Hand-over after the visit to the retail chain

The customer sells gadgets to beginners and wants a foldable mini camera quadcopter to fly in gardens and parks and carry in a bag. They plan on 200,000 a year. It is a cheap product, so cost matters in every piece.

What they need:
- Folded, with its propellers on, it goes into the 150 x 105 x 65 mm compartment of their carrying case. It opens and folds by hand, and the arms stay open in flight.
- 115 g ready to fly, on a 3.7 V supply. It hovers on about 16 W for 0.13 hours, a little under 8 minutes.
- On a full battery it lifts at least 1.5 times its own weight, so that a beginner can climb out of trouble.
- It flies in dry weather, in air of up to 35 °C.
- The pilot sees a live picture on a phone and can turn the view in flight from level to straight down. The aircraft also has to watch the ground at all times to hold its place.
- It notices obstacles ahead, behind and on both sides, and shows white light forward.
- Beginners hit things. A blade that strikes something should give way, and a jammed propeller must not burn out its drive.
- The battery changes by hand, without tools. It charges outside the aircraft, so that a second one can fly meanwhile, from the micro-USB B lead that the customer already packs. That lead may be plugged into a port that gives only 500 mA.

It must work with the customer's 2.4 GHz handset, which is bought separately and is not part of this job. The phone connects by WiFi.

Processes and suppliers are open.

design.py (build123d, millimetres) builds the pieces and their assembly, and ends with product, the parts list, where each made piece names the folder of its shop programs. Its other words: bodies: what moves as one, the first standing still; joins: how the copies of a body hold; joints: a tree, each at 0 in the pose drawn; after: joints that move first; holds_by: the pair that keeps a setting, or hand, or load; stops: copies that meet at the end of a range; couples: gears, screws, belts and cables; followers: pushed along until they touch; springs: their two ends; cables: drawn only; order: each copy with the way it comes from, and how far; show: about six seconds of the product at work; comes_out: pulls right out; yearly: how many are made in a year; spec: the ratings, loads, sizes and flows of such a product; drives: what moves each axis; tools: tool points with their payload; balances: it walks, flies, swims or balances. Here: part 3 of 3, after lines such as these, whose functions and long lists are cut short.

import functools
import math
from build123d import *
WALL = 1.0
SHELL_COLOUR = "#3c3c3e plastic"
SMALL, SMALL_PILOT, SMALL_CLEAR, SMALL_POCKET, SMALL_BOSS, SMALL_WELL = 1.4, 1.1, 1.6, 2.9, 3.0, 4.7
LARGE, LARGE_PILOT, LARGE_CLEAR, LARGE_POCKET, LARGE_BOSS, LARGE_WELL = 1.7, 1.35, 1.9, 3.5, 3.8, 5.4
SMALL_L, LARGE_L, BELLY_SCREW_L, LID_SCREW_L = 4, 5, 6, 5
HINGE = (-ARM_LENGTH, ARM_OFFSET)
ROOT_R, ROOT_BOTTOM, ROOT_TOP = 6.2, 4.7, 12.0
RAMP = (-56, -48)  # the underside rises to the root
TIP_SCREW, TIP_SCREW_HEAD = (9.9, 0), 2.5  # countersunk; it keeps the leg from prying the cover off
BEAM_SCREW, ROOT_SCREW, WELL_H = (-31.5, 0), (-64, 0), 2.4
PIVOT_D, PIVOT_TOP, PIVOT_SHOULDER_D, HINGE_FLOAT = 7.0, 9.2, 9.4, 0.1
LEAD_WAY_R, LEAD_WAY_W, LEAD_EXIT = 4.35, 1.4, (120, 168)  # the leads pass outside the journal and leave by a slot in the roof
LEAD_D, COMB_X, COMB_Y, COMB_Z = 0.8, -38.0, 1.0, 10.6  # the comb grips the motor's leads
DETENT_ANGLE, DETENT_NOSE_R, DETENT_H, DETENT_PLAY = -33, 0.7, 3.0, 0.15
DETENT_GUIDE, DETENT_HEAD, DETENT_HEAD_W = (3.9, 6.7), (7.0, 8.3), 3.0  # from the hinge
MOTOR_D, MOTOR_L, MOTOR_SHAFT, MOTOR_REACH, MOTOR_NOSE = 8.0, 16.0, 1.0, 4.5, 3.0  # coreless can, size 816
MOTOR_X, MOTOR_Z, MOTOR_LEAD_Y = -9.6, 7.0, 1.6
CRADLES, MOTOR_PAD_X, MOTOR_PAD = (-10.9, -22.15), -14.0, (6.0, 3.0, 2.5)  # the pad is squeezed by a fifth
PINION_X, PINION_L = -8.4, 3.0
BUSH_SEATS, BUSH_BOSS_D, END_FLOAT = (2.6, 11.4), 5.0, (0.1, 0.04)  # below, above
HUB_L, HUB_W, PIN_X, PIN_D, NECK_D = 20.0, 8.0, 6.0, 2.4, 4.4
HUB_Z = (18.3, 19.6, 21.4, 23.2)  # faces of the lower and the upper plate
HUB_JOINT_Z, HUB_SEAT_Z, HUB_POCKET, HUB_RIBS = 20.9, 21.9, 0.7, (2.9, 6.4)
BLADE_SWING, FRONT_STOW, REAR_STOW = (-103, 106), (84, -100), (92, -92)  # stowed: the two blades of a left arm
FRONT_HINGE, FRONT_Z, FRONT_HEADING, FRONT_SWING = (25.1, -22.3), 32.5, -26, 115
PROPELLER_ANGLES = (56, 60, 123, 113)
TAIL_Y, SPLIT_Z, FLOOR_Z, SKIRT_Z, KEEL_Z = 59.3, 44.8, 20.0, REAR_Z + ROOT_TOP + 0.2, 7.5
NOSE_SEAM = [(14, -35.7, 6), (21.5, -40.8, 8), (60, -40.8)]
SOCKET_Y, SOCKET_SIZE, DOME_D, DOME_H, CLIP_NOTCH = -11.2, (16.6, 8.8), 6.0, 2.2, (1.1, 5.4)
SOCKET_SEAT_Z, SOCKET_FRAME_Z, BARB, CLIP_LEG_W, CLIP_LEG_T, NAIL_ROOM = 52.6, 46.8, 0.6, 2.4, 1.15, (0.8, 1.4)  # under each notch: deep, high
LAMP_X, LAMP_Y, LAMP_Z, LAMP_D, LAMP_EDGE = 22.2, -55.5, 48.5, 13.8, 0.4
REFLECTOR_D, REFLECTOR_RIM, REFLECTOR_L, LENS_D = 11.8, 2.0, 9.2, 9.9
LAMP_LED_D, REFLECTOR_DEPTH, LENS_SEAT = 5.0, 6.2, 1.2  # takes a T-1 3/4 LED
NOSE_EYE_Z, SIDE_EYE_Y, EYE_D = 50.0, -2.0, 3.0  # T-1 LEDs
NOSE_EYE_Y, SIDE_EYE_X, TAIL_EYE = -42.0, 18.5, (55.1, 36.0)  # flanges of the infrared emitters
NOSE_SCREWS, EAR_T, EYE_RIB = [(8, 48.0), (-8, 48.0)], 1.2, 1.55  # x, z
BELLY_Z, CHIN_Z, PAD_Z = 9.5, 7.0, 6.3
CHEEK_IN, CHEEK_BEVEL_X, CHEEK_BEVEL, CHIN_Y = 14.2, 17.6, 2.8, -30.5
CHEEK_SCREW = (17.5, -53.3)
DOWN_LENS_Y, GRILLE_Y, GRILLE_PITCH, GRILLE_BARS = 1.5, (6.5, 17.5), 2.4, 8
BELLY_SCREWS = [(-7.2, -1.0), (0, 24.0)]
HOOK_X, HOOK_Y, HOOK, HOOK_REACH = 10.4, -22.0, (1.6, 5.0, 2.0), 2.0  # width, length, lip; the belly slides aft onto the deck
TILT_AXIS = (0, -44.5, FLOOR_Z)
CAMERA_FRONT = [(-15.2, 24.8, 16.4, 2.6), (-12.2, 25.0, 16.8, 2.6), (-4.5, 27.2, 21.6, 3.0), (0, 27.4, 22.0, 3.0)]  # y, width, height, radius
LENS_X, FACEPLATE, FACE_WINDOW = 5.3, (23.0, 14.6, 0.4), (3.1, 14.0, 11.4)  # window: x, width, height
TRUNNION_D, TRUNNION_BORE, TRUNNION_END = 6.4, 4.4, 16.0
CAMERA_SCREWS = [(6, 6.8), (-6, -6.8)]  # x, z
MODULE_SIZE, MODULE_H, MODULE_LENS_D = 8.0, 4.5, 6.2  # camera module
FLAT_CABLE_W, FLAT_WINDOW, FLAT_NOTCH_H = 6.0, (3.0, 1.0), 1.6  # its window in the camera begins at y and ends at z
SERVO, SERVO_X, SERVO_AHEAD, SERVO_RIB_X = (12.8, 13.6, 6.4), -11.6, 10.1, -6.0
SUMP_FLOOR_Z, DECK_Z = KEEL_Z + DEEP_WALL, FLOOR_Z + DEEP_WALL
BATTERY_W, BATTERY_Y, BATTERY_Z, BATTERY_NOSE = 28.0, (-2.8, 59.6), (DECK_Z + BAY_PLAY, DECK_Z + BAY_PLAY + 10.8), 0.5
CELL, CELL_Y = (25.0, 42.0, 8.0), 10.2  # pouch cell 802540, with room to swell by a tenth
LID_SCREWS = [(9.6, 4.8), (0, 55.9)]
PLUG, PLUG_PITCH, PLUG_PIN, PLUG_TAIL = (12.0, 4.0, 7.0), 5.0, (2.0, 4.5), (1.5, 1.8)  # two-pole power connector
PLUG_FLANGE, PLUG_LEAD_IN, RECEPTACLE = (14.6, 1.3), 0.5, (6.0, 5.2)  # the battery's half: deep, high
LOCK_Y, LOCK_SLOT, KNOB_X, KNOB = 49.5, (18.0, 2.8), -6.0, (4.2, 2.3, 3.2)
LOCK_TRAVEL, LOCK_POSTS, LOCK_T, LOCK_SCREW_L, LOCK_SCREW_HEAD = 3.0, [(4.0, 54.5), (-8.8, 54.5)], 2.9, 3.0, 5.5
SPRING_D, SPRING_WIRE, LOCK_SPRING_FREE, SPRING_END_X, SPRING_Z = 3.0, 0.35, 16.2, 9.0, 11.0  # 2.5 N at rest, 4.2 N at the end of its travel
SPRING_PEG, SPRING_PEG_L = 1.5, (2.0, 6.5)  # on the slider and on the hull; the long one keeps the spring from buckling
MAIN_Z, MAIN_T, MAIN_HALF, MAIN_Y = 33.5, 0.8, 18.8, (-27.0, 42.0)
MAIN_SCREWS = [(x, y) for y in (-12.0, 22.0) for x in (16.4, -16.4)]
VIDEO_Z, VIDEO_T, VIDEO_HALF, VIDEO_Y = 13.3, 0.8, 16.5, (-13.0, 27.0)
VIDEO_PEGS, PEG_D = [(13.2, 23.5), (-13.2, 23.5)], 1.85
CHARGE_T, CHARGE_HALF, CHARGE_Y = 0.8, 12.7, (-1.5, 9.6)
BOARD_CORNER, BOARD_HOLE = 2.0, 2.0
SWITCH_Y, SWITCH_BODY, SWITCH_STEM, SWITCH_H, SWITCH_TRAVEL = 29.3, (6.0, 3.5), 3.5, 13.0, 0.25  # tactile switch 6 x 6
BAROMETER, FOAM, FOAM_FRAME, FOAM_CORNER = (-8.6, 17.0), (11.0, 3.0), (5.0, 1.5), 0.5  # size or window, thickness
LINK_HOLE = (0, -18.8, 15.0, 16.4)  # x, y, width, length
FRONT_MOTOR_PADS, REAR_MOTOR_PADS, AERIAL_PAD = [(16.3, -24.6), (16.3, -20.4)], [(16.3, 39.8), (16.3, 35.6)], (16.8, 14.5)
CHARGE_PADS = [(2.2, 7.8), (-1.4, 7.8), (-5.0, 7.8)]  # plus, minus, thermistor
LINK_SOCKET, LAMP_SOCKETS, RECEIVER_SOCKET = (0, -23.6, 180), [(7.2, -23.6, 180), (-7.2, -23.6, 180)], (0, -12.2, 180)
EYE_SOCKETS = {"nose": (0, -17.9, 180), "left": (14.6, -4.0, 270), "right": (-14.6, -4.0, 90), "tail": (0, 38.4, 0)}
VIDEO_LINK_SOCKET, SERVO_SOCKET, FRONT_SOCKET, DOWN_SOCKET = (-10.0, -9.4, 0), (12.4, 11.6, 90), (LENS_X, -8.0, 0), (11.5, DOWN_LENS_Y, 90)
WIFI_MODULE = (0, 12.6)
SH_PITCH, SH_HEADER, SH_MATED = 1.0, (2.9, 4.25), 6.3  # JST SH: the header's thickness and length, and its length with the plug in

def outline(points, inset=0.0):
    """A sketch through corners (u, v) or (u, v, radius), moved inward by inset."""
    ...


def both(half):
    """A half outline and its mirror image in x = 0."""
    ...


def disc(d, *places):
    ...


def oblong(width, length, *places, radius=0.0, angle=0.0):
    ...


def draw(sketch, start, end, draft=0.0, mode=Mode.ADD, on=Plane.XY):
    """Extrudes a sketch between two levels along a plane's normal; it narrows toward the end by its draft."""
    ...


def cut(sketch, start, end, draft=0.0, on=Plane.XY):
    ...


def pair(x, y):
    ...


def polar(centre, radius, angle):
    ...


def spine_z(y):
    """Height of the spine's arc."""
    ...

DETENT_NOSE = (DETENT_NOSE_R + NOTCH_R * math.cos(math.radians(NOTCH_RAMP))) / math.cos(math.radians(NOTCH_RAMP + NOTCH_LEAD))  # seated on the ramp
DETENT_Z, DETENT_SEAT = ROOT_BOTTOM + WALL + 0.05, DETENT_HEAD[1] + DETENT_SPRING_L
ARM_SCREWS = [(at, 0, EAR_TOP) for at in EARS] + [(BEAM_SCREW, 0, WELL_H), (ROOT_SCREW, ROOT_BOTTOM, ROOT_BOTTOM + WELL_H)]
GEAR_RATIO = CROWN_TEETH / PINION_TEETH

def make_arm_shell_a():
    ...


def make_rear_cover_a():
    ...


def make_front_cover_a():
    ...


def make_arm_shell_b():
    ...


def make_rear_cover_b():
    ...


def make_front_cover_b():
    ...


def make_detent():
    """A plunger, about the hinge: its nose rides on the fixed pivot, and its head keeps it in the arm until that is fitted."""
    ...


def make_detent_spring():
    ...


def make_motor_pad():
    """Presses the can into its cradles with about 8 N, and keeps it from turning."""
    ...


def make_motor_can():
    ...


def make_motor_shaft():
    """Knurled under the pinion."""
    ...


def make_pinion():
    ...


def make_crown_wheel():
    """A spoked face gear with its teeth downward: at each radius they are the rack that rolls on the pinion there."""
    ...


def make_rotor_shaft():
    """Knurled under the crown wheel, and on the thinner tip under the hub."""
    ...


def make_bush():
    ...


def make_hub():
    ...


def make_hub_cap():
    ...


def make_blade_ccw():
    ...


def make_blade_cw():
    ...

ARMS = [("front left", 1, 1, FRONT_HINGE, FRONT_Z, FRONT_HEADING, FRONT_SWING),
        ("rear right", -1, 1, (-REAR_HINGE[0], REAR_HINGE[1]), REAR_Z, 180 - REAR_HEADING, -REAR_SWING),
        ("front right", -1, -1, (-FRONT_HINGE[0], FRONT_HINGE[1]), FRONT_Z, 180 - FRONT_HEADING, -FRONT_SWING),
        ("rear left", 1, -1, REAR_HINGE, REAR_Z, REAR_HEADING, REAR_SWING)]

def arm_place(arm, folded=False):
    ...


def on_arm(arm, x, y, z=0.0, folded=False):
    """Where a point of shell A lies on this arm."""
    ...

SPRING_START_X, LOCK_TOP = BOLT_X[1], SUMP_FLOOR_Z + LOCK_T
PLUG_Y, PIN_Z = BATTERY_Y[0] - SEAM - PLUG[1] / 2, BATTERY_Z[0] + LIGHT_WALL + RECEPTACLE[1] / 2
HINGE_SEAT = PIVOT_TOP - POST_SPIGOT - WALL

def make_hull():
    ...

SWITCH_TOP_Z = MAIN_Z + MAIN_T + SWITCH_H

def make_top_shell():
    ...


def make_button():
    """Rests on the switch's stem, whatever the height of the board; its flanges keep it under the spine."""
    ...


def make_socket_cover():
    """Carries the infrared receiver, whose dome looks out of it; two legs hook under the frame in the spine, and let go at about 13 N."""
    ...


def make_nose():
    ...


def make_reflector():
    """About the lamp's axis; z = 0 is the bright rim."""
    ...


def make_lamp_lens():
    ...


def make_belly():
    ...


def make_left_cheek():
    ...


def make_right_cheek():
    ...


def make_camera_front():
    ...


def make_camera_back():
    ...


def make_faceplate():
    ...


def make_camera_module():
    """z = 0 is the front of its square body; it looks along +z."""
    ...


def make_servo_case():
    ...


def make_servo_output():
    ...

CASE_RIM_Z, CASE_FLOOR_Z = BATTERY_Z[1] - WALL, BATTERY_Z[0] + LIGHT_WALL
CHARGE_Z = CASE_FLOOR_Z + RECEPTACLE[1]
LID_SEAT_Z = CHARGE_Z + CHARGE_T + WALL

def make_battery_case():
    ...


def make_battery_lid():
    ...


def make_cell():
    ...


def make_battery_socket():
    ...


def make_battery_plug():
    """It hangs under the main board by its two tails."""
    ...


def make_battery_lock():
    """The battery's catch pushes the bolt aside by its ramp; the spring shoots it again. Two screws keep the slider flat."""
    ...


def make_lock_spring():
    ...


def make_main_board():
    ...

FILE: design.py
def make_video_board():
    with BuildPart() as board:
        draw(outline(both([(VIDEO_HALF, y, BOARD_CORNER) for y in VIDEO_Y])), 0, VIDEO_T)
        cut(disc(BOARD_HOLE, *BELLY_SCREWS, *VIDEO_PEGS), 0, VIDEO_T)
    return board.part


def make_charge_board():
    with BuildPart() as board:
        draw(outline(both([(CHARGE_HALF, y, BOARD_CORNER / 2) for y in CHARGE_Y])), 0, CHARGE_T)
        cut(disc(BOARD_HOLE, LID_SCREWS[0]), 0, CHARGE_T)
    return board.part


def make_top_connector(poles):
    """A JST SH header with its plug in; the wires leave upward."""
    thick, length = SH_HEADER
    with BuildPart() as connector:
        draw(oblong((poles + 2) * SH_PITCH, thick), 0, length)
        draw(oblong((poles + 1) * SH_PITCH, thick - 0.1), length, SH_MATED)
    return connector.part


def make_side_connector(poles):
    """The same lying down; the wires leave toward -y."""
    thick, length = SH_HEADER
    with BuildPart() as connector:
        draw(oblong((poles + 2) * SH_PITCH, length), 0, thick)
        draw(oblong((poles + 1) * SH_PITCH, SH_MATED, (0, (length - SH_MATED) / 2)), 0.1, thick)
    return connector.part


def make_switch():
    with BuildPart() as switch:
        draw(oblong(SWITCH_BODY[0], SWITCH_BODY[0], radius=0.3), 0, SWITCH_BODY[1])
        draw(oblong(9, 0.7, (0, 2.25), (0, -2.25)), 0, 0.3)
        cut(disc(SWITCH_STEM + 0.1), SWITCH_BODY[1], 1)
    return switch.part


def make_switch_stem():
    with BuildPart() as stem:
        draw(disc(SWITCH_STEM), 1 + SWITCH_TRAVEL, SWITCH_H)
    return stem.part


def make_foam_frame():
    """Adhesive on both faces; its window leaves the barometer's port free."""
    window, thick = FOAM_FRAME
    with BuildPart() as frame:
        draw(oblong(FOAM[0], FOAM[0], radius=FOAM_CORNER) - oblong(window, window, radius=FOAM_CORNER), 0, thick)
    return frame.part


def make_foam():
    """Open-celled and dry: it lets the pressure through and keeps draught and light out."""
    with BuildPart() as foam:
        draw(oblong(FOAM[0], FOAM[0], radius=FOAM_CORNER), 0, FOAM[1])
    return foam.part


def make_led(d):
    flange, height = d + 0.8, {3: 5.16, 5: 8.6}[d]
    with BuildPart() as led:
        draw(disc(flange), 0, 1)
        draw(disc(d), 1, height)
        fillet(led.edges().group_by(Axis.Z)[-1], d / 2 - 0.05)
        draw(oblong(0.5, 0.5, *pair(1.27, 0)), -4, 0)
    return led.part


def make_receiver():
    """z = 0 is the face of its body."""
    rim = spine_z(SOCKET_Y) - SOCKET_SEAT_Z
    with BuildPart() as receiver:
        draw(oblong(7.0, 6.6), -2.6, 0)
        with BuildSketch(Plane.XZ):
            with BuildLine():
                lens = TangentArc((0, rim + DOME_H), (DOME_D / 2, rim), tangent=(1, 0))
                Polyline(lens @ 1, (DOME_D / 2, 0), (0, 0), lens @ 0)
            make_face()
        revolve(axis=Axis.Z)
    return receiver.part


def make_screw(d, length, head=None):
    """Pan-head tapping screw with a cross recess; head gives it a pressed-on washer."""
    with BuildPart() as screw:
        draw(disc(1.9 * d), 0, 0.83 * d)
        fillet(screw.edges().group_by(Axis.Z)[-1], 0.3 * d)
        if head:
            draw(disc(head), 0, 0.4)
        draw(disc(d), 0, 0.8 * d - length)
        draw(disc(d), 0.8 * d - length, -length, 26)
        for angle in (0, 90):
            cut(oblong(1.1 * d, 0.25 * d, angle=angle), 0.83 * d, 0.3 * d)
    return screw.part


def make_tip_screw():
    """Countersunk tapping screw; z = 0 is the top of its head."""
    with BuildPart() as screw:
        draw(disc(TIP_SCREW_HEAD), 0, (SMALL - TIP_SCREW_HEAD) / 2, 45)
        draw(disc(SMALL), 0, 0.8 * SMALL - SMALL_L)
        draw(disc(SMALL), 0.8 * SMALL - SMALL_L, -SMALL_L, 26)
        for angle in (0, 90):
            cut(oblong(SMALL, 0.25 * SMALL, angle=angle), 0, -0.45)
    return screw.part


# ---------------------------------------------------------------- Places

UP, DOWN, AHEAD, AFT = (0, 0, 1), (0, 0, -1), (0, -1, 0), (0, 1, 0)
FLIP, FACE_AHEAD, FACE_AFT, FACE_LEFT, FACE_RIGHT = Rot(180, 0, 0), Rot(90, 0, 0), Rot(-90, 0, 0), Rot(0, 90, 0), Rot(0, -90, 0)
PLACES = [arm_place(arm) for arm in ARMS]
HUBS = [Pos(place.position) * Rot(0, 0, angle) for place, angle in zip(PLACES, PROPELLER_ANGLES)]
BLADES = [hub * Rot(0, 0, turn) * Pos(PIN_X, 0, (HUB_Z[1] + HUB_Z[2]) / 2) for hub in HUBS for turn in (0, 180)]
DETENTS = [Pos(*hinge, z + DETENT_Z) * Rot(0, 0, heading + hand * DETENT_ANGLE) for _, _, hand, hinge, z, heading, _ in ARMS]
MOTOR_AT, PINION_AT = Pos(MOTOR_X, 0, MOTOR_Z) * FACE_LEFT, Pos(PINION_X, 0, MOTOR_Z) * FACE_LEFT
CAMERA = Pos(TILT_AXIS)
FACE_Y = CAMERA_FRONT[0][0]
MAIN_TOP, VIDEO_TOP = MAIN_Z + MAIN_T, VIDEO_Z + VIDEO_T
EYES = {"nose": Pos(0, NOSE_EYE_Y + 1, NOSE_EYE_Z) * FACE_AHEAD, "left": Pos(SIDE_EYE_X - 1, SIDE_EYE_Y, SPLIT_Z) * FACE_LEFT * Rot(0, 0, 90),
        "right": Pos(1 - SIDE_EYE_X, SIDE_EYE_Y, SPLIT_Z) * FACE_RIGHT * Rot(0, 0, 90), "tail": Pos(0, TAIL_EYE[0] - 1, TAIL_EYE[1]) * FACE_AFT}
LAMPS = [Pos(x, LAMP_Y, z) * FACE_AHEAD for x, z in pair(LAMP_X, LAMP_Z)]
LED_AT = Pos(0, 0, -REFLECTOR_L - 1)


def on_board(socket, top=MAIN_TOP):
    return Pos(*socket[:2], top) * Rot(0, 0, socket[2])


if __name__ == "__main__":
    can, motor_shaft, pinion, crown_wheel, rotor_shaft = make_motor_can(), make_motor_shaft(), make_pinion(), make_crown_wheel(), make_rotor_shaft()
    bush, detent, hub, hub_cap, module = make_bush(), make_detent(), make_hub(), make_hub_cap(), make_camera_module()
    shell_b, blade_cw, reflector, lens, lamp, eye = make_arm_shell_b(), make_blade_cw(), make_reflector(), make_lamp_lens(), make_led(LAMP_LED_D), make_led(EYE_D)
    small, large, belly_screw = make_screw(SMALL, SMALL_L), make_screw(LARGE, LARGE_L), make_screw(LARGE, BELLY_SCREW_L)
    assembly = Compound(children=[
        Location() * make_hull(),  # Hull-1
        Location() * make_top_shell(),  # Top shell-1
        Location() * make_nose(),  # Nose-1
        Location() * make_belly(),  # Belly-1
        Location() * make_left_cheek(),  # Left cheek-1
        Location() * make_right_cheek(),  # Right cheek-1
        Location() * make_socket_cover(),  # Socket cover-1
        *[place * make_arm_shell_a() for place in PLACES[:2]],  # Arm shell A
        *[place * shell_b for place in PLACES[2:]],  # Arm shell B
        PLACES[0] * make_front_cover_a(),  # Front arm cover A-1
        PLACES[1] * make_rear_cover_a(),  # Rear arm cover A-1
        PLACES[2] * make_front_cover_b(),  # Front arm cover B-1
        PLACES[3] * make_rear_cover_b(),  # Rear arm cover B-1
        *[place * detent for place in DETENTS],  # Detent
        *[place * Pos(DETENT_HEAD[1], 0, DETENT_H / 2) * FACE_LEFT * make_detent_spring() for place in DETENTS],  # Detent spring
        *[place * Pos(MOTOR_PAD_X, 0, WALL) * make_motor_pad() for place in PLACES],  # Motor pad
        *[place * MOTOR_AT * can for place in PLACES],  # Motor can
        *[place * MOTOR_AT * motor_shaft for place in PLACES],  # Motor shaft
        *[place * PINION_AT * pinion for place in PLACES],  # Pinion
        *[place * crown_wheel for place in PLACES],  # Crown wheel
        *[place * rotor_shaft for place in PLACES],  # Rotor shaft
        *[place * seat * bush for place in PLACES for seat in (Pos(0, 0, BUSH_SEATS[0]), Pos(0, 0, BUSH_SEATS[1]) * FLIP)],  # Bush
        *[Pos(on_arm(arm, *at, top - WALL)) * FLIP * small for arm in ARMS for at, _, top in ARM_SCREWS],  # Arm screw
        *[place * Pos(*TIP_SCREW, 0.05) * FLIP * make_tip_screw() for place in PLACES],  # Tip screw
        *[place * hub for place in HUBS],  # Hub
        *[place * hub_cap for place in HUBS],  # Hub cap
        *[place * Pos(0, 0, HUB_SEAT_Z) * small for place in HUBS],  # Hub screw
        *[place * blade_cw for place in BLADES[:4]],  # Clockwise blade
        *[place * make_blade_ccw() for place in BLADES[4:]],  # Anticlockwise blade
        *[Pos(*arm[3], arm[4] + HINGE_SEAT) * FLIP * large for arm in ARMS],  # Hinge screw
        *[place * reflector for place in LAMPS],  # Reflector
        *[place * lens for place in LAMPS],  # Lamp lens
        *[place * LED_AT * lamp for place in LAMPS],  # Headlamp LED
        *[place * eye for place in EYES.values()],  # Infrared emitter
        Pos(0, SOCKET_Y, SOCKET_SEAT_Z) * make_receiver(),  # Infrared receiver-1
        *[Pos(x, NOSE_SEAM[0][1] + EAR_T, z) * FACE_AFT * large for x, z in NOSE_SCREWS],  # Nose screw
        CAMERA * make_camera_front(),  # Camera front-1
        CAMERA * make_camera_back(),  # Camera back-1
        CAMERA * Pos(0, FACE_Y, 0) * FACE_AHEAD * make_faceplate(),  # Faceplate-1
        CAMERA * Pos(LENS_X, FACE_Y + WALL, 0) * FACE_AHEAD * module,  # Camera module-1
        Pos(0, DOWN_LENS_Y, PAD_Z + WALL) * FLIP * module,  # Flow camera-1
        CAMERA * make_servo_case(),  # Servo case-1
        CAMERA * make_servo_output(),  # Servo output-1
        *[CAMERA * Pos(x, WALL, z) * FACE_AFT * small for x, z in CAMERA_SCREWS],  # Camera screw
        *[Pos(*at, FLOOR_Z + WALL) * small for at in pair(*CHEEK_SCREW)],  # Cheek screw
        Pos(0, 0, VIDEO_Z) * make_video_board(),  # Video board-1
        *[Pos(*at, VIDEO_Z - WALL) * FLIP * belly_screw for at in BELLY_SCREWS],  # Belly screw
        Pos(0, 0, MAIN_Z) * make_main_board(),  # Main board-1
        *[Pos(*at, MAIN_TOP) * large for at in MAIN_SCREWS],  # Board screw
        Pos(0, SWITCH_Y, MAIN_TOP) * make_switch(),  # Power switch-1
        Pos(0, SWITCH_Y, MAIN_TOP) * make_switch_stem(),  # Power switch stem-1
        Location() * make_button(),  # Power button-1
        Pos(*BAROMETER, MAIN_TOP) * make_foam_frame(),  # Barometer frame-1
        Pos(*BAROMETER, MAIN_TOP + FOAM_FRAME[1]) * make_foam(),  # Barometer foam-1

        *[on_board(socket) * make_top_connector(2) for socket in (*LAMP_SOCKETS, *EYE_SOCKETS.values())],  # Diode connector
        on_board(RECEIVER_SOCKET) * make_top_connector(3),  # Receiver connector-1
        on_board(LINK_SOCKET) * make_top_connector(4),  # Upper link connector-1
        on_board(VIDEO_LINK_SOCKET, VIDEO_TOP) * make_side_connector(4),  # Lower link connector-1
        on_board(SERVO_SOCKET, VIDEO_TOP) * make_side_connector(3),  # Servo connector-1
        Pos(0, PLUG_Y, PIN_Z) * make_battery_plug(),  # Battery plug-1
        Location() * make_battery_case(),  # Battery case-1
        Location() * make_battery_lid(),  # Battery lid-1
        *[Pos(*at, LID_SEAT_Z) * make_screw(SMALL, LID_SCREW_L) for at in LID_SCREWS],  # Lid screw
        Pos(0, CELL_Y, CASE_FLOOR_Z + 0.05) * make_cell(),  # Cell-1
        Pos(0, 0, CHARGE_Z) * make_charge_board(),  # Charge board-1
        Pos(0, BATTERY_Y[0], PIN_Z) * make_battery_socket(),  # Battery socket-1
        Location() * make_battery_lock(),  # Battery lock-1
        Pos(SPRING_START_X, LOCK_Y, SPRING_Z) * FACE_LEFT * make_lock_spring(),  # Lock spring-1
        *[Pos(*at, LOCK_TOP + 0.1) * make_screw(SMALL, LOCK_SCREW_L, LOCK_SCREW_HEAD) for at in LOCK_POSTS],  # Lock screw
    ])


# ---------------------------------------------------------------- Wiring
# Rail VBAT: the cell, 3.7 V, 21 A, behind its protection board; 18 AWG leads, a 20 A connector and the main board's planes.
#   It feeds the motors and the power switch: 4.5 A in a hover, 9 A at full throttle, 20 A with all four drives at their peak.
# Rail VSYS: VBAT behind a high-side MOSFET, 1.2 A. The button turns it on and the controller holds it; off, the cell feeds nothing.
# Rail 3V0: from VSYS by a 300 mA regulator, for controller, radio, gyroscope, barometer, receiver and the shunts' amplifiers.
# Rail 3V3: from VSYS by the video board's step-up stage (3.65 V, down to 2.5 V at the cell) and a 600 mA regulator, for the WiFi module
#   and the cameras; a 2.8 V regulator follows it for their image sensors.
# Motors: VBAT through two 26 AWG leads each, 2.5 A, 5.5 A peak; switched low by a MOSFET with a flyback diode, a gate pull-down and a 10 milliohm shunt.
#   An amplifier (gain 50, 0.5 V an ampere) takes each shunt's voltage from its pads.
#   The controller holds the current under 5.5 A, and stops all four when one draws over 3.1 A for 0.3 s (a blocked rotor).
# Headlamps: VSYS, a resistor each, one MOSFET. Infrared emitters: VSYS, a resistor and a MOSFET each. Infrared receiver: three wires to an input.
# Video board: VSYS and serial link on a four-wire lead, 0.8 A. Tilt servo: VSYS and pulse from the video board.
# Cameras: the front one on the module's parallel camera port, the flow camera on a serial port of its own, so that both run at once; a flat cable each.
# Charging: micro-USB, 5 V, in the side of the battery; its charge board gives 0.3 A and watches the cell's thermistor.
# Stop: the button, the remote's stop key and an empty cell stop the motors through the controller. If that hangs, its watchdog resets it:
#   the gates fall by their pull-downs and VSYS goes off.


def cable(d, finish, *stations):
    """Stations are (body, point) or (body, point, direction); without a direction the cable runs on toward its neighbours."""
    points = [Vector(station[1]) for station in stations]
    through = []
    for k, station in enumerate(stations):
        come, go = points[k] - points[max(k - 1, 0)], points[min(k + 1, len(points) - 1)] - points[k]
        way = Vector(station[2]) if len(station) > 2 else sum((v.normalized() for v in (come, go) if v.length), Vector())
        through.append([station[0], [round(v, 2) for v in points[k]], [round(v, 3) for v in way.normalized()]])
    return {"d": d, "finish": f"{finish} plastic", "through": through}


def on_frame(*stations):
    return [("frame", *s) if isinstance(s[0], tuple) else ("frame", s) for s in stations]


def motor_lead(arm, way, finish):
    """From the brush cap through the comb, round the outside of the journal and up through the roof; then in a slack bow to its pad, from above."""
    name, side, hand, hinge, z, heading, _ = arm
    body, inward, lane = f"{name} arm", (*polar((0, 0), -1, heading), 0), (way + 1) / 2
    along = [(BEAM_SCREW[0], way * 2.6, 9.0), (COMB_X, way * COMB_Y, COMB_Z), (RAMP[1], 1.2 + way * COMB_Y, 10.2), (ROOT_SCREW[0], 2.4 + lane, 9.9)]
    exit_at, level = LEAD_EXIT[1] - 10 - 22 * lane, 9.35 + 0.9 * lane
    turns = [(9.0, -6 + 4 * lane, level), (4.7, 45, level), (LEAD_WAY_R, exit_at - 45, level), (LEAD_WAY_R, exit_at, ROOT_TOP)]
    stations = [(body, on_arm(arm, *p), *([inward] if p[0] == COMB_X else [])) for p in along] + [(body, on_arm(arm, *polar(HINGE, r, angle), h)) for r, angle, h in turns]
    x, y = (FRONT_MOTOR_PADS if z == FRONT_Z else REAR_MOTOR_PADS)[way < 0]
    if z == FRONT_Z:
        bow = [(19.6, hinge[1] + 2.4 + 1.2 * lane, 46.0), (15.0, hinge[1] + 1.5 - 2 * lane, 45.6), (13.6, y, 41.5)]
    else:
        bow = [(23.2, hinge[1] - 1.2 - 1.4 * lane, 21.2), (19.9, y + 0.6, 26.5), (20.0, y, 35.0), (18.4, y, 38.4)]
    return cable(LEAD_D, finish, (body, on_arm(arm, MOTOR_X - MOTOR_L + 0.4, way * MOTOR_LEAD_Y, MOTOR_Z), inward), *stations,
                 *on_frame(*[(side * u, v, w) for u, v, w in bow], ((side * x, y, MAIN_TOP), DOWN)))


def pole(socket, offset):
    """Where a wire enters a plug on the main board."""
    return tuple((on_board(socket) * Pos(offset * SH_PITCH, 0, SH_MATED)).position), DOWN


def side_pole(socket, offset):
    """Where a wire enters a plug on the video board."""
    place = on_board(socket, VIDEO_TOP)
    return tuple((place * Pos(offset * SH_PITCH, SH_HEADER[1] / 2 - SH_MATED, SH_HEADER[0] / 2)).position), (*polar((0, 0), 1, socket[2] + 90), 0)


def led_leads(place, socket, via, spread):
    """Two wires from a diode's legs to its plug."""
    back = tuple((place * Pos(0, 0, -1)).position - place.position)
    return [cable(0.6, finish, ("frame", tuple((place * Pos(way * 1.27, 0, -4)).position), back),
                  *on_frame(*[tuple(Vector(p) + Vector(spread) * way) for p in via], pole(socket, -way / 2))) for way, finish in ((1, "red"), (-1, "black"))]


def through_trunnion(y, z):
    at = Vector(TILT_AXIS) + Vector(0, y, z)
    return [("camera", tuple(at + Vector(6, 0, 0)), (1, 0, 0)), ("frame", tuple(at + Vector(TRUNNION_END - 0.5, 0, 0)), (1, 0, 0)),
            ("frame", tuple(at + Vector(18.4, 4.5, -0.5)), AFT), ("frame", (17.4, CHIN_Y + 1, 16.5 + z))]


CABLES = [motor_lead(arm, way, finish) for arm in ARMS for way, finish in zip((1, -1), ("red", "blue") if arm[2] > 0 else ("white", "black"))]
for place, socket, way in zip(LAMPS, LAMP_SOCKETS, (1, -1)):
    CABLES += led_leads(place * LED_AT, socket, [(way * 19.5, -36.5, 48), (way * 12, -29.5, 46.5)], (0.5, 0, 0))
CABLES += led_leads(EYES["nose"], EYE_SOCKETS["nose"], [(0, -24, 47.5)], (0.5, 0, 0))
# The four leads of the top shell are over 60 long and lie in loops: they are plugged in with the shell held 45 above the hull
for name, way in (("left", 1), ("right", -1)):
    loop = [(10.4, 2, 45), (10, 21, 45.5), (12.4, 24.5, 45), (14.6, 21, 44), (14.6, 0.5, 43.2)]
    CABLES += led_leads(EYES[name], EYE_SOCKETS[name], [(way * x, y, z) for x, y, z in loop], (0, 0, 0.35))
CABLES += led_leads(EYES["tail"], EYE_SOCKETS["tail"], [(3, 45, 39), (5.5, 38, 40), (5.5, 20, 40.5), (8, 16.5, 41), (10.5, 20, 41.5), (10, 33, 43), (4, 38.4, 43.8)], (0, 0, 0.35))
for k, finish in ((-1, "red"), (0, "black"), (1, "yellow")):
    loop = [(k + 0.5, SOCKET_Y + 2.5, 45.6), (k + 3, -1, 45), (k + 3, 11, 45), (0, 14.5 + k, 44.5), (-k - 3, 11, 44), (-k - 3, -5, 43.4), (-k - 0.8, SOCKET_Y + 1.2, 43.2)]
    CABLES.append(cable(0.6, finish, *on_frame(((k, SOCKET_Y, SOCKET_SEAT_Z - 2.6), DOWN), *loop, pole(RECEIVER_SOCKET, k))))
TAG_Y = BATTERY_Y[0] + RECEPTACLE[0] + 2
for x, pad, finish in zip((PLUG_PITCH / 2, -PLUG_PITCH / 2), CHARGE_PADS, ("red", "black")):
    CABLES += [cable(1.8, finish, ("battery", (x, TAG_Y, PIN_Z), AFT), ("battery", (x, CELL_Y, PIN_Z), AFT)),
               cable(0.6, finish, ("battery", (x, TAG_Y, PIN_Z + 0.3), AFT), ("battery", (*pad, CHARGE_Z), UP))]
CABLES.append(cable(0.5, "white", ("battery", (CHARGE_PADS[2][0] - 1, CELL_Y, PIN_Z), AHEAD), ("battery", (*CHARGE_PADS[2], CHARGE_Z), UP)))  # the cell's thermistor
for x, finish in zip((1.5, 0.5, -0.5, -1.5), ("red", "black", "yellow", "green")):  # the link between the boards, pin 1 to pin 1, with half a twist and a loop to let the belly down
    point, way = side_pole(VIDEO_LINK_SOCKET, -x)
    CABLES.append(cable(0.6, finish, *on_frame((point, AHEAD), (-x - 8, -18 - x / 2, 16.4), ((-3, LINK_HOLE[1] - 1 - x, DECK_Z - 0.5), (0.5, 0.3, 1)), ((x - 1, -16.5, 26.5), UP),
                                               ((x, -23, 29), AHEAD), ((x, MAIN_Y[0] - 2.5, MAIN_Z), UP), ((x, MAIN_Y[0] + 0.6, MAIN_TOP + SH_MATED + 3), AFT), pole(LINK_SOCKET, -x))))
for k, finish in ((-1, "red"), (0, "brown"), (1, "orange")):  # the tilt servo: supply, ground and pulse on pins 1 to 3
    CABLES.append(cable(0.5, finish, ("camera", tuple(Vector(TILT_AXIS) + Vector(SERVO_X + SERVO[0], 0.6, 0.6 * k - 0.5)), (1, 0, 0)), *through_trunnion(0.6, 0.6 * k - 0.5),
                        *on_frame((18, -12, 17.6 + 0.6 * k), (18.6, 3, 18.2 + 0.6 * k), (18.9, SERVO_SOCKET[1] + k - 2.4, 16.6), side_pole(SERVO_SOCKET, k))))
CABLES += [
    cable(0.15, "orange", ("camera", tuple(Vector(TILT_AXIS) + Vector(LENS_X, FACE_Y + WALL + MODULE_H, -2)), AFT), ("camera", tuple(Vector(TILT_AXIS) + Vector(LENS_X, 3, -3.5)), AFT),
          *on_frame(((LENS_X, CHIN_Y, FLOOR_Z - FLAT_NOTCH_H / 2), AFT), (LENS_X, -25, 17.5), (LENS_X, -19, 12.5), ((LENS_X, FRONT_SOCKET[1] - 4, VIDEO_TOP + 0.7), AFT))),
    cable(0.15, "orange", *on_frame(((MODULE_SIZE / 2, DOWN_LENS_Y, 11.5), (1, 0, 0)), ((VIDEO_HALF - 0.5, DOWN_LENS_Y, 12.0), (1, 0, 0)),
                                    ((VIDEO_HALF + 1.4, DOWN_LENS_Y, VIDEO_Z + 0.2), UP), ((DOWN_SOCKET[0] + 4, DOWN_LENS_Y, VIDEO_TOP + 0.7), (-1, 0, 0)))),
    cable(0.6, "white", *on_frame(((*AERIAL_PAD, MAIN_TOP), UP), ((16.6, 15, 44), UP), ((11, 16, 48), (-1, 0, 0.1)), ((-4, 16, 48.5), (-1, 0, 0)))),  # quarter-wave aerial of the remote link; its far end is free
    cable(1.1, "black", *on_frame(((WIFI_MODULE[0] - 5, WIFI_MODULE[1] + 5, VIDEO_TOP + 2.6), (-1, 0, 0)), ((-17.8, 10, 17), AHEAD), ((-18, -8, 15.5), AHEAD))),  # WiFi aerial, plugged onto the module
]


# ---------------------------------------------------------------- The product


def copies(name, *numbers):
    return [f"{name}-{n}" for n in numbers]


def put(names, way=None, travel=30, **more):
    return {"put": [names] if isinstance(names, str) else names, **({"from": list(way), "travel": travel} if way else {}), **more}


def group(name, *steps):
    return {"group": name, "steps": list(steps)}


def moulded(folder, material="ABS", finish=SHELL_COLOUR, **more):
    return {"folder": folder, "material": material, "finish": finish, **more}


def connector(poles, entry):
    return {"bought": f"JST SH connector, {poles} poles, 1 A, {entry} entry, with its plug", "material": "nylon and brass", "finish": "white plastic", "grams": round(0.02 * (poles + 1), 2)}


def stowed(k):
    """Joint values that set a hub across its arm and lay both blades back along it."""
    name, side, _, _, z, heading, _ = ARMS[k]
    first, second = [side * angle for angle in (FRONT_STOW if z == FRONT_Z else REAR_STOW)][::side]
    return {f"{name} rotor": (heading + 90 - PROPELLER_ANGLES[k] + 180) % 360 - 180, f"{name} blade 1": first, f"{name} blade 2": second}


# Lift: a hover takes 5900 rpm and 3 mN m at each rotor. Behind 0.08 ohm of cell and connector, the motors (0.48 ohm) reach 7650 rpm at 2.1 A
# on a full cell, 220 g of thrust in all, and 185 g at 3.7 V.
DETENT_TRAVEL = [round(DETENT_GUIDE[1] - DETENT_HEAD[0], 2), round(PIVOT_D / 2 + DETENT_NOSE_R - DETENT_NOSE + 0.1, 2)]
BODIES, JOINTS, JOINS, STOPS, FOLLOWERS, SPRINGS, COUPLES, DRIVES, ARM_ORDER = {"frame": ["Hull-1"]}, [], [], [], [], [], [], [], []
for k, arm in enumerate(ARMS):
    name, side, hand, hinge, z, heading, swing = arm
    n, letter, outward = k + 1, "A" if hand > 0 else "B", (*polar((0, 0), 1, heading), 0)
    shell, cover = f"Arm shell {letter}-{k % 2 + 1}", f"{'Front' if z == FRONT_Z else 'Rear'} arm cover {letter}-1"
    low_bush, high_bush = copies("Bush", 2 * n - 1, 2 * n)
    screws = [*copies("Arm screw", *range(4 * k + 1, 4 * k + 5)), f"Tip screw-{n}"]
    head, seat = [tuple((DETENTS[k] * Pos(u, 0, DETENT_H / 2)).position) for u in (DETENT_HEAD[1], DETENT_SEAT)]
    blades = copies("Clockwise blade" if hand > 0 else "Anticlockwise blade", k % 2 * 2 + 1, k % 2 * 2 + 2)
    BODIES |= {f"{name} arm": [shell, cover, f"Motor can-{n}", f"Motor pad-{n}", f"Detent spring-{n}", low_bush, high_bush, *screws], f"{name} detent": [f"Detent-{n}"],
               f"{name} motor": [f"Motor shaft-{n}", f"Pinion-{n}"],
               f"{name} rotor": [f"{piece}-{n}" for piece in ("Rotor shaft", "Crown wheel", "Hub", "Hub cap", "Hub screw")],
               f"{name} blade 1": blades[:1], f"{name} blade 2": blades[1:]}
    behind = 3 - k  # the rear arm on the same side folds first
    first = stowed(k) | (stowed(behind) | {f"{ARMS[behind][0]} fold": ARMS[behind][6]} if z == FRONT_Z else {})
    JOINTS += [{"name": f"{name} fold", "type": "hinge", "on": "frame", "moves": f"{name} arm", "at": [*hinge, z + ROOT_TOP], "axis": UP,
                "range": sorted((0, swing)), "after": first, "holds_by": [f"Detent-{n}", "Hull-1"], "lifted": z == FRONT_Z},
               {"name": f"{name} detent", "type": "slide", "on": f"{name} arm", "moves": f"{name} detent", "at": head,
                "axis": (*polar((0, 0), 1, heading + hand * DETENT_ANGLE), 0), "range": DETENT_TRAVEL},
               {"name": f"{name} rotor", "type": "hinge", "on": f"{name} arm", "moves": f"{name} rotor", "at": on_arm(arm, 0, 0, BUSH_SEATS[1]), "axis": UP},
               {"name": f"{name} motor", "type": "hinge", "on": f"{name} arm", "moves": f"{name} motor", "at": on_arm(arm, MOTOR_X, 0, MOTOR_Z), "axis": outward}]
    JOINTS += [{"name": f"{name} blade {b + 1}", "type": "hinge", "on": f"{name} rotor", "moves": f"{name} blade {b + 1}", "at": tuple(BLADES[2 * k + b].position),
                "axis": UP, "range": sorted(-hand * end for end in BLADE_SWING), "holds_by": "load"} for b in (0, 1)]
    STOPS += [{"joint": f"{name} fold", "at": at, "between": [cover, "Hull-1"]} for at in (0, swing)]
    STOPS += [{"joint": f"{name} blade {b + 1}", "at": -hand * end, "between": [blades[b], f"{stop}-{n}"]} for b in (0, 1) for end, stop in zip(BLADE_SWING, ("Hub", "Hub cap"))]
    FOLLOWERS += [{"joint": f"{name} detent", "between": [f"Detent-{n}", "Hull-1"], "toward": -1}]
    SPRINGS += [{"copy": f"Detent spring-{n}", "from": [f"{name} detent", head], "to": [f"{name} arm", seat]}]
    COUPLES += [{"follows": f"{name} motor", "drive": f"{name} rotor", "ratio": GEAR_RATIO, "between": [f"Pinion-{n}", f"Crown wheel-{n}"]}]
    DRIVES += [{"joint": f"{name} rotor", "by": [f"Motor can-{n}", f"Motor shaft-{n}"], "rated": 0.005, "peak": 0.012, "speed": 46000}]
    JOINS += [[f"Pinion-{n}", f"Motor shaft-{n}", "press"], [f"Crown wheel-{n}", f"Rotor shaft-{n}", "press"], [f"Hub-{n}", f"Rotor shaft-{n}", "press"],
              [low_bush, cover, "press"], [high_bush, shell, "press"], [f"Motor pad-{n}", cover, "glue"]]
    ARM_ORDER += [group(f"{name} motor", put([f"Motor can-{n}", f"Motor shaft-{n}"]), put(f"Pinion-{n}", outward, 8)),
                  group(f"{name} gear", put(f"Rotor shaft-{n}"), put(f"Crown wheel-{n}", DOWN, 15)),
                  group(f"{name} cover", put(cover), put([low_bush, f"Detent-{n}", f"Motor pad-{n}"], UP, 10), put(f"Detent spring-{n}", UP, 10)),
                  group(f"{name} propeller", put(f"Hub cap-{n}"), put(blades, DOWN, 10), put(f"Hub-{n}", DOWN, 10), put(f"Hub screw-{n}", UP, 10)),
                  group(f"{name} arm", put(shell), put(high_bush, DOWN, 15), put(f"@{name} gear", DOWN, 22), put(f"@{name} motor", DOWN, 15),
                        put(f"@{name} cover", DOWN, 15), put(screws, DOWN, 12), put(f"@{name} propeller", UP, 12))]

MOTOR = "coreless motor 8 x 16, knurled shaft 1, 3.7 V, 55000 rpm, 2.5 A"
SWITCH = "tactile switch 6 x 6 x 13, 12 V 50 mA, 1.6 N"
TILT_SERVO = "micro servo 1.7 g with horn, 3.7 V, 0.012 N m"
SMALL_SCREW, LARGE_SCREW = {"bought": f"TAPPING {SMALL}x{SMALL_L}", "finish": "blackened steel"}, {"bought": f"TAPPING {LARGE}x{LARGE_L}", "finish": "blackened steel"}
MAIN_CONNECTORS = [*copies("Diode connector", *range(1, 7)), "Receiver connector-1", "Upper link connector-1"]
VIDEO_CONNECTORS = ["Lower link connector-1", "Servo connector-1"]
SPIN = {f"{arm[0]} rotor": -arm[2] for arm in ARMS}

product = {
    "name": "Folding camera quadcopter",
    "yearly": 200000,
    "pieces": {
        "Hull": moulded("hull"), "Top shell": moulded("top_shell"), "Nose": moulded("nose"), "Belly": moulded("belly"),
        "Left cheek": moulded("left_cheek"), "Right cheek": moulded("right_cheek"), "Socket cover": moulded("socket_cover", "PC"), "Power button": moulded("button"),
        "Arm shell A": moulded("arm_shell_a", "ABS (heat-resistant)"), "Arm shell B": moulded("arm_shell_b", "ABS (heat-resistant)"),  # their cradles hold the hot motors
        "Front arm cover A": moulded("front_cover_a"), "Front arm cover B": moulded("front_cover_b"),
        "Rear arm cover A": moulded("rear_cover_a"), "Rear arm cover B": moulded("rear_cover_b"),
        "Detent": moulded("detent", "acetal (POM)", "white plastic"),
        "Detent spring": {"folder": "detent_spring", "material": "stainless steel 304", "finish": "steel"},
        "Motor pad": {"folder": "motor_pad", "material": "rubber EPDM", "finish": "black rubber"},
        "Pinion": moulded("pinion", "PA6", "white plastic"), "Crown wheel": moulded("crown_wheel", "acetal (POM)", "white plastic"),
        "Rotor shaft": {"folder": "rotor_shaft", "material": "stainless steel 420", "finish": "steel"},
        "Bush": {"bought": "flanged sintered bush 1.5 x 3 x 1.9, flange 3.8 x 0.4, oil-filled", "material": "sintered bronze", "finish": "bronze", "grams": 0.08},
        "Hub": moulded("hub"), "Hub cap": moulded("hub_cap"),
        "Clockwise blade": moulded("blade_cw", "PP"), "Anticlockwise blade": moulded("blade_ccw", "PP"),
        "Reflector": moulded("reflector", finish="white plastic"), "Lamp lens": moulded("lamp_lens", "PC", "clear"),
        "Camera front": moulded("camera_front"), "Camera back": moulded("camera_back"),
        "Faceplate": {"folder": "faceplate", "material": "aluminium 5052-H32", "finish": "white paint"},
        "Main board": {"folder": "main_board", "material": "FR4", "finish": "green"},
        "Video board": {"folder": "video_board", "material": "FR4", "finish": "blue"},
        "Charge board": {"folder": "charge_board", "material": "FR4", "finish": "green"},
        "Barometer frame": {"folder": "barometer_frame", "material": "foam", "finish": "black foam"},
        "Barometer foam": {"folder": "barometer_foam", "material": "foam", "finish": "black foam"},
        "Battery case": moulded("battery_case"), "Battery lid": moulded("battery_lid"), "Battery lock": moulded("battery_lock"),
        "Lock spring": {"folder": "lock_spring", "material": "stainless steel 304", "finish": "steel"},
        "Motor can": {"bought": MOTOR, "material": "steel, nickel plated", "finish": "nickel", "grams": 3.6},
        "Motor shaft": {"bought": MOTOR, "material": "stainless steel", "finish": "steel", "grams": 0.15},
        "Servo case": {"bought": TILT_SERVO, "material": "plastic", "finish": "blue plastic", "grams": 1.6},
        "Servo output": {"bought": TILT_SERVO, "material": "acetal", "finish": "white plastic", "grams": 0.1},
        "Camera module": {"bought": "camera module 720p with JPEG encoder, 8 x 8, 3.3 V, parallel port on a 24-way flat cable", "material": "plastic and glass", "finish": "black plastic", "grams": 0.5},
        "Flow camera": {"bought": "camera module VGA, 8 x 8, 3.3 V, serial port on a 10-way flat cable", "material": "plastic and glass", "finish": "black plastic", "grams": 0.5},
        "Diode connector": connector(2, "top"), "Receiver connector": connector(3, "top"), "Upper link connector": connector(4, "top"),
        "Lower link connector": connector(4, "side"), "Servo connector": connector(3, "side"),
        "Power switch": {"bought": SWITCH, "material": "nylon and steel", "finish": "steel", "grams": 0.2},
        "Power switch stem": {"bought": SWITCH, "material": "nylon", "finish": "black plastic", "grams": 0.1},
        "Headlamp LED": {"bought": "LED 5", "finish": "white plastic"},
        "Infrared emitter": {"bought": "LED 3", "finish": "#77743f plastic"},  # a 940 nm diode of 20 mW in that package
        "Infrared receiver": {"bought": "infrared receiver 38 kHz, 3 V, with three leads", "material": "epoxy", "finish": "black plastic", "grams": 0.3},
        "Cell": {"bought": "lithium pouch cell 802540, 3.7 V, 0.7 Ah, 30 C, 21 A, with protection board and thermistor", "material": "cell in aluminium foil", "finish": "aluminium", "grams": 16},
        "Battery plug": {"bought": "flanged battery plug for boards, 2 poles, 20 A", "material": "nylon and brass", "finish": "black plastic", "grams": 0.9},
        "Battery socket": {"bought": "flanged battery socket, 2 poles, 20 A", "material": "nylon and brass", "finish": "black plastic", "grams": 0.6},
        **dict.fromkeys(("Arm screw", "Hub screw", "Camera screw", "Cheek screw"), SMALL_SCREW),
        **dict.fromkeys(("Hinge screw", "Nose screw", "Board screw"), LARGE_SCREW),
        "Belly screw": {"bought": f"TAPPING {LARGE}x{BELLY_SCREW_L}", "finish": "blackened steel"},
        "Lid screw": {"bought": f"TAPPING {SMALL}x{LID_SCREW_L}", "finish": "blackened steel"},
        "Tip screw": {"bought": f"countersunk tapping screw {SMALL} x {SMALL_L}", "material": "steel", "finish": "blackened steel", "grams": 0.05,
                      "threads": [{"male": True, "d": SMALL, "pitch": -0.6, "from": [0, 0, -0.6], "to": [0, 0, -SMALL_L]}]},
        "Lock screw": {"bought": f"washer-head tapping screw {SMALL} x {LOCK_SCREW_L}", "material": "steel", "finish": "blackened steel", "grams": 0.1,
                       "threads": [{"male": True, "d": SMALL, "pitch": -0.6, "from": [0, 0, 0], "to": [0, 0, -LOCK_SCREW_L]}]},
    },
    "bodies": BODIES | {
        "camera": ["Camera front-1", "Camera back-1", "Faceplate-1", "Camera module-1", "Servo case-1", *copies("Camera screw", 1, 2)],
        "battery": ["Battery case-1", "Battery lid-1", "Cell-1", "Battery socket-1", "Charge board-1", *copies("Lid screw", 1, 2)],
        "lock": ["Battery lock-1"], "stem": ["Power switch stem-1", "Power button-1"]},
    # The infrared emitters and their receiver are glued with opaque black neutral silicone, which covers all of each that lies within the body, so that only echoes reach the receiver
    "joins": JOINS + [
        *[[f"Reflector-{n}", other, "glue"] for n in (1, 2) for other in ("Nose-1", f"Lamp lens-{n}", f"Headlamp LED-{n}")],
        ["Infrared emitter-1", "Nose-1", "glue"], *[[eye, "Top shell-1", "glue"] for eye in copies("Infrared emitter", 2, 3, 4)],
        ["Infrared receiver-1", "Socket cover-1", "glue"], ["Socket cover-1", "Top shell-1", "snap"],
        ["Faceplate-1", "Camera front-1", "glue"], ["Camera module-1", "Camera front-1", "glue"], ["Flow camera-1", "Belly-1", "glue"],
        ["Servo case-1", "Camera front-1", "glue"], *[["Barometer frame-1", other, "glue"] for other in ("Main board-1", "Barometer foam-1")], ["Cell-1", "Battery case-1", "glue"],
        *[[part, "Main board-1", "solder"] for part in ("Power switch-1", "Battery plug-1", *MAIN_CONNECTORS)],
        *[[part, "Video board-1", "solder"] for part in VIDEO_CONNECTORS]],
    "joints": JOINTS + [
        {"name": "camera tilt", "type": "hinge", "on": "frame", "moves": "camera", "at": TILT_AXIS, "axis": [1, 0, 0], "range": [0, 90]},
        {"name": "power switch", "type": "slide", "on": "frame", "moves": "stem", "at": [0, SWITCH_Y, SWITCH_TOP_Z], "axis": DOWN, "range": [0, SWITCH_TRAVEL]},
        {"name": "battery lock", "type": "slide", "on": "frame", "moves": "lock", "at": [KNOB_X, LOCK_Y, SUMP_FLOOR_Z], "axis": [1, 0, 0], "range": [0, LOCK_TRAVEL]},
        {"name": "battery slide", "type": "slide", "on": "frame", "moves": "battery", "at": [0, 15, DECK_Z], "axis": AFT, "range": [0, 64], "comes_out": True,
         "after": {"battery lock": LOCK_TRAVEL}, "holds_by": ["Battery lock-1", "Battery case-1"]}],
    "stops": STOPS + [*[{"joint": "battery lock", "at": at, "between": ["Battery lock-1", "Hull-1"]} for at in (0, LOCK_TRAVEL)],
                      {"joint": "battery slide", "at": 0, "between": ["Battery socket-1", "Battery plug-1"]}],
    "couples": COUPLES,
    "followers": FOLLOWERS,
    "springs": SPRINGS + [{"copy": "Lock spring-1", "from": ["lock", [SPRING_START_X, LOCK_Y, SPRING_Z]], "to": ["frame", [SPRING_END_X, LOCK_Y, SPRING_Z]]}],
    "drives": DRIVES + [{"joint": "camera tilt", "by": ["Servo output-1", "Servo case-1"], "rated": 0.006, "peak": 0.012, "speed": 500}],
    "tools": [{"on": "Camera front-1", "at": [LENS_X, TILT_AXIS[1] + FACE_Y, TILT_AXIS[2]], "payload_kg": 0}],  # the lens; it carries nothing but its cameras
    "balances": True,
    "cables": CABLES,

    # The belly's leads are plugged in before it is hooked on; the motors' are soldered from above once the arms stand on their pivots
    # The lock's spring is slid onto the hull's peg, and held back there while the slider comes down
    "order": ARM_ORDER + [
        group("camera", put("Camera front-1"), put("Faceplate-1", AHEAD, 5), put("Camera module-1", AFT, 20), put(["Servo case-1", "Servo output-1"], AFT, 20),
              put("Camera back-1", AFT, 15), put(copies("Camera screw", 1, 2), AFT, 20)),
        group("video board", put("Video board-1"), put(VIDEO_CONNECTORS, UP, 5)),
        group("belly", put("Belly-1"), put("Flow camera-1", UP, 20), put("@video board", UP, 15), put("@camera", UP, 25),
              put(["Left cheek-1", "Right cheek-1"], UP, 15), put(copies("Cheek screw", 1, 2), UP, 20)),
        group("main board", put("Main board-1"), put(["Power switch-1", "Power switch stem-1"], UP, 5), put(MAIN_CONNECTORS, UP, 5), put("Battery plug-1", DOWN, 5),
              put("Barometer frame-1", UP, 5), put("Barometer foam-1", UP, 5)),
        *[group(f"lamp {n}", put(f"Reflector-{n}"), put(f"Lamp lens-{n}", AHEAD, 5), put(f"Headlamp LED-{n}", AFT, 12)) for n in (1, 2)],
        group("nose", put("Nose-1"), put("Infrared emitter-1", AFT, 15), put("@lamp 1", AHEAD, 20), put("@lamp 2", AHEAD, 20)),
        group("socket cover", put("Socket cover-1"), put("Infrared receiver-1", DOWN, 10)),
        group("top shell", put("Top shell-1"), put(copies("Infrared emitter", 2, 3, 4), DOWN, 30), put("@socket cover", UP, 12)),
        group("battery", put("Battery case-1"), put(["Cell-1", "Battery socket-1"], UP, 15), put("Charge board-1", UP, 10),
              put("Battery lid-1", UP, 10), put(copies("Lid screw", 1, 2), UP, 10)),
        put("Hull-1"), put("Lock spring-1", path=[[-SPRING_PEG_L[1] - 0.5, 0, 0], [0, 0, 40]]), put("Battery lock-1", UP, 45), put(copies("Lock screw", 1, 2), UP, 40),
        put("@belly", path=[[0, -HOOK_REACH - 0.3, 0], [0, 0, -35]]), put(copies("Belly screw", 1, 2), DOWN, 20),
        put("@main board", UP, 25), put(copies("Board screw", 1, 2, 3, 4), UP, 25),
        put("@nose", AHEAD, 15), put(copies("Nose screw", 1, 2), AFT, 12),
        *[put(f"@{arm[0]} arm", UP, 60) for arm in ARMS],
        put("Power button-1", UP, 10), put("@top shell", UP, 45), put(copies("Hinge screw", 1, 2, 3, 4), DOWN, 40),
        put("@battery", AFT, 66, aside={"Battery lock-1": [LOCK_TRAVEL, 0, 0]})],
    "show": [
        {"move": {"power switch": SWITCH_TRAVEL}, "seconds": 0.2},
        {"move": {"power switch": 0}, "light": True, "seconds": 0.2},
        {"move": {joint: 1080 * way for joint, way in SPIN.items()} | {"camera tilt": 80}, "seconds": 1.6, "steady": True},
        {"move": {joint: 2160 * way for joint, way in SPIN.items()} | {"camera tilt": 0}, "seconds": 1.6, "steady": True},
        {"move": {joint: value + 2160 * SPIN.get(joint, 0) for k in range(4) for joint, value in stowed(k).items()}, "seconds": 0.8},
        {"move": {f"{arm[0]} fold": arm[6] for arm in ARMS[1::2]}, "seconds": 1},
        {"move": {f"{arm[0]} fold": arm[6] for arm in ARMS[::2]}, "seconds": 1}],
    "spec": {"grams": 115, "volts": 3.7, "watts": 16, "run_hours": 0.13},
}
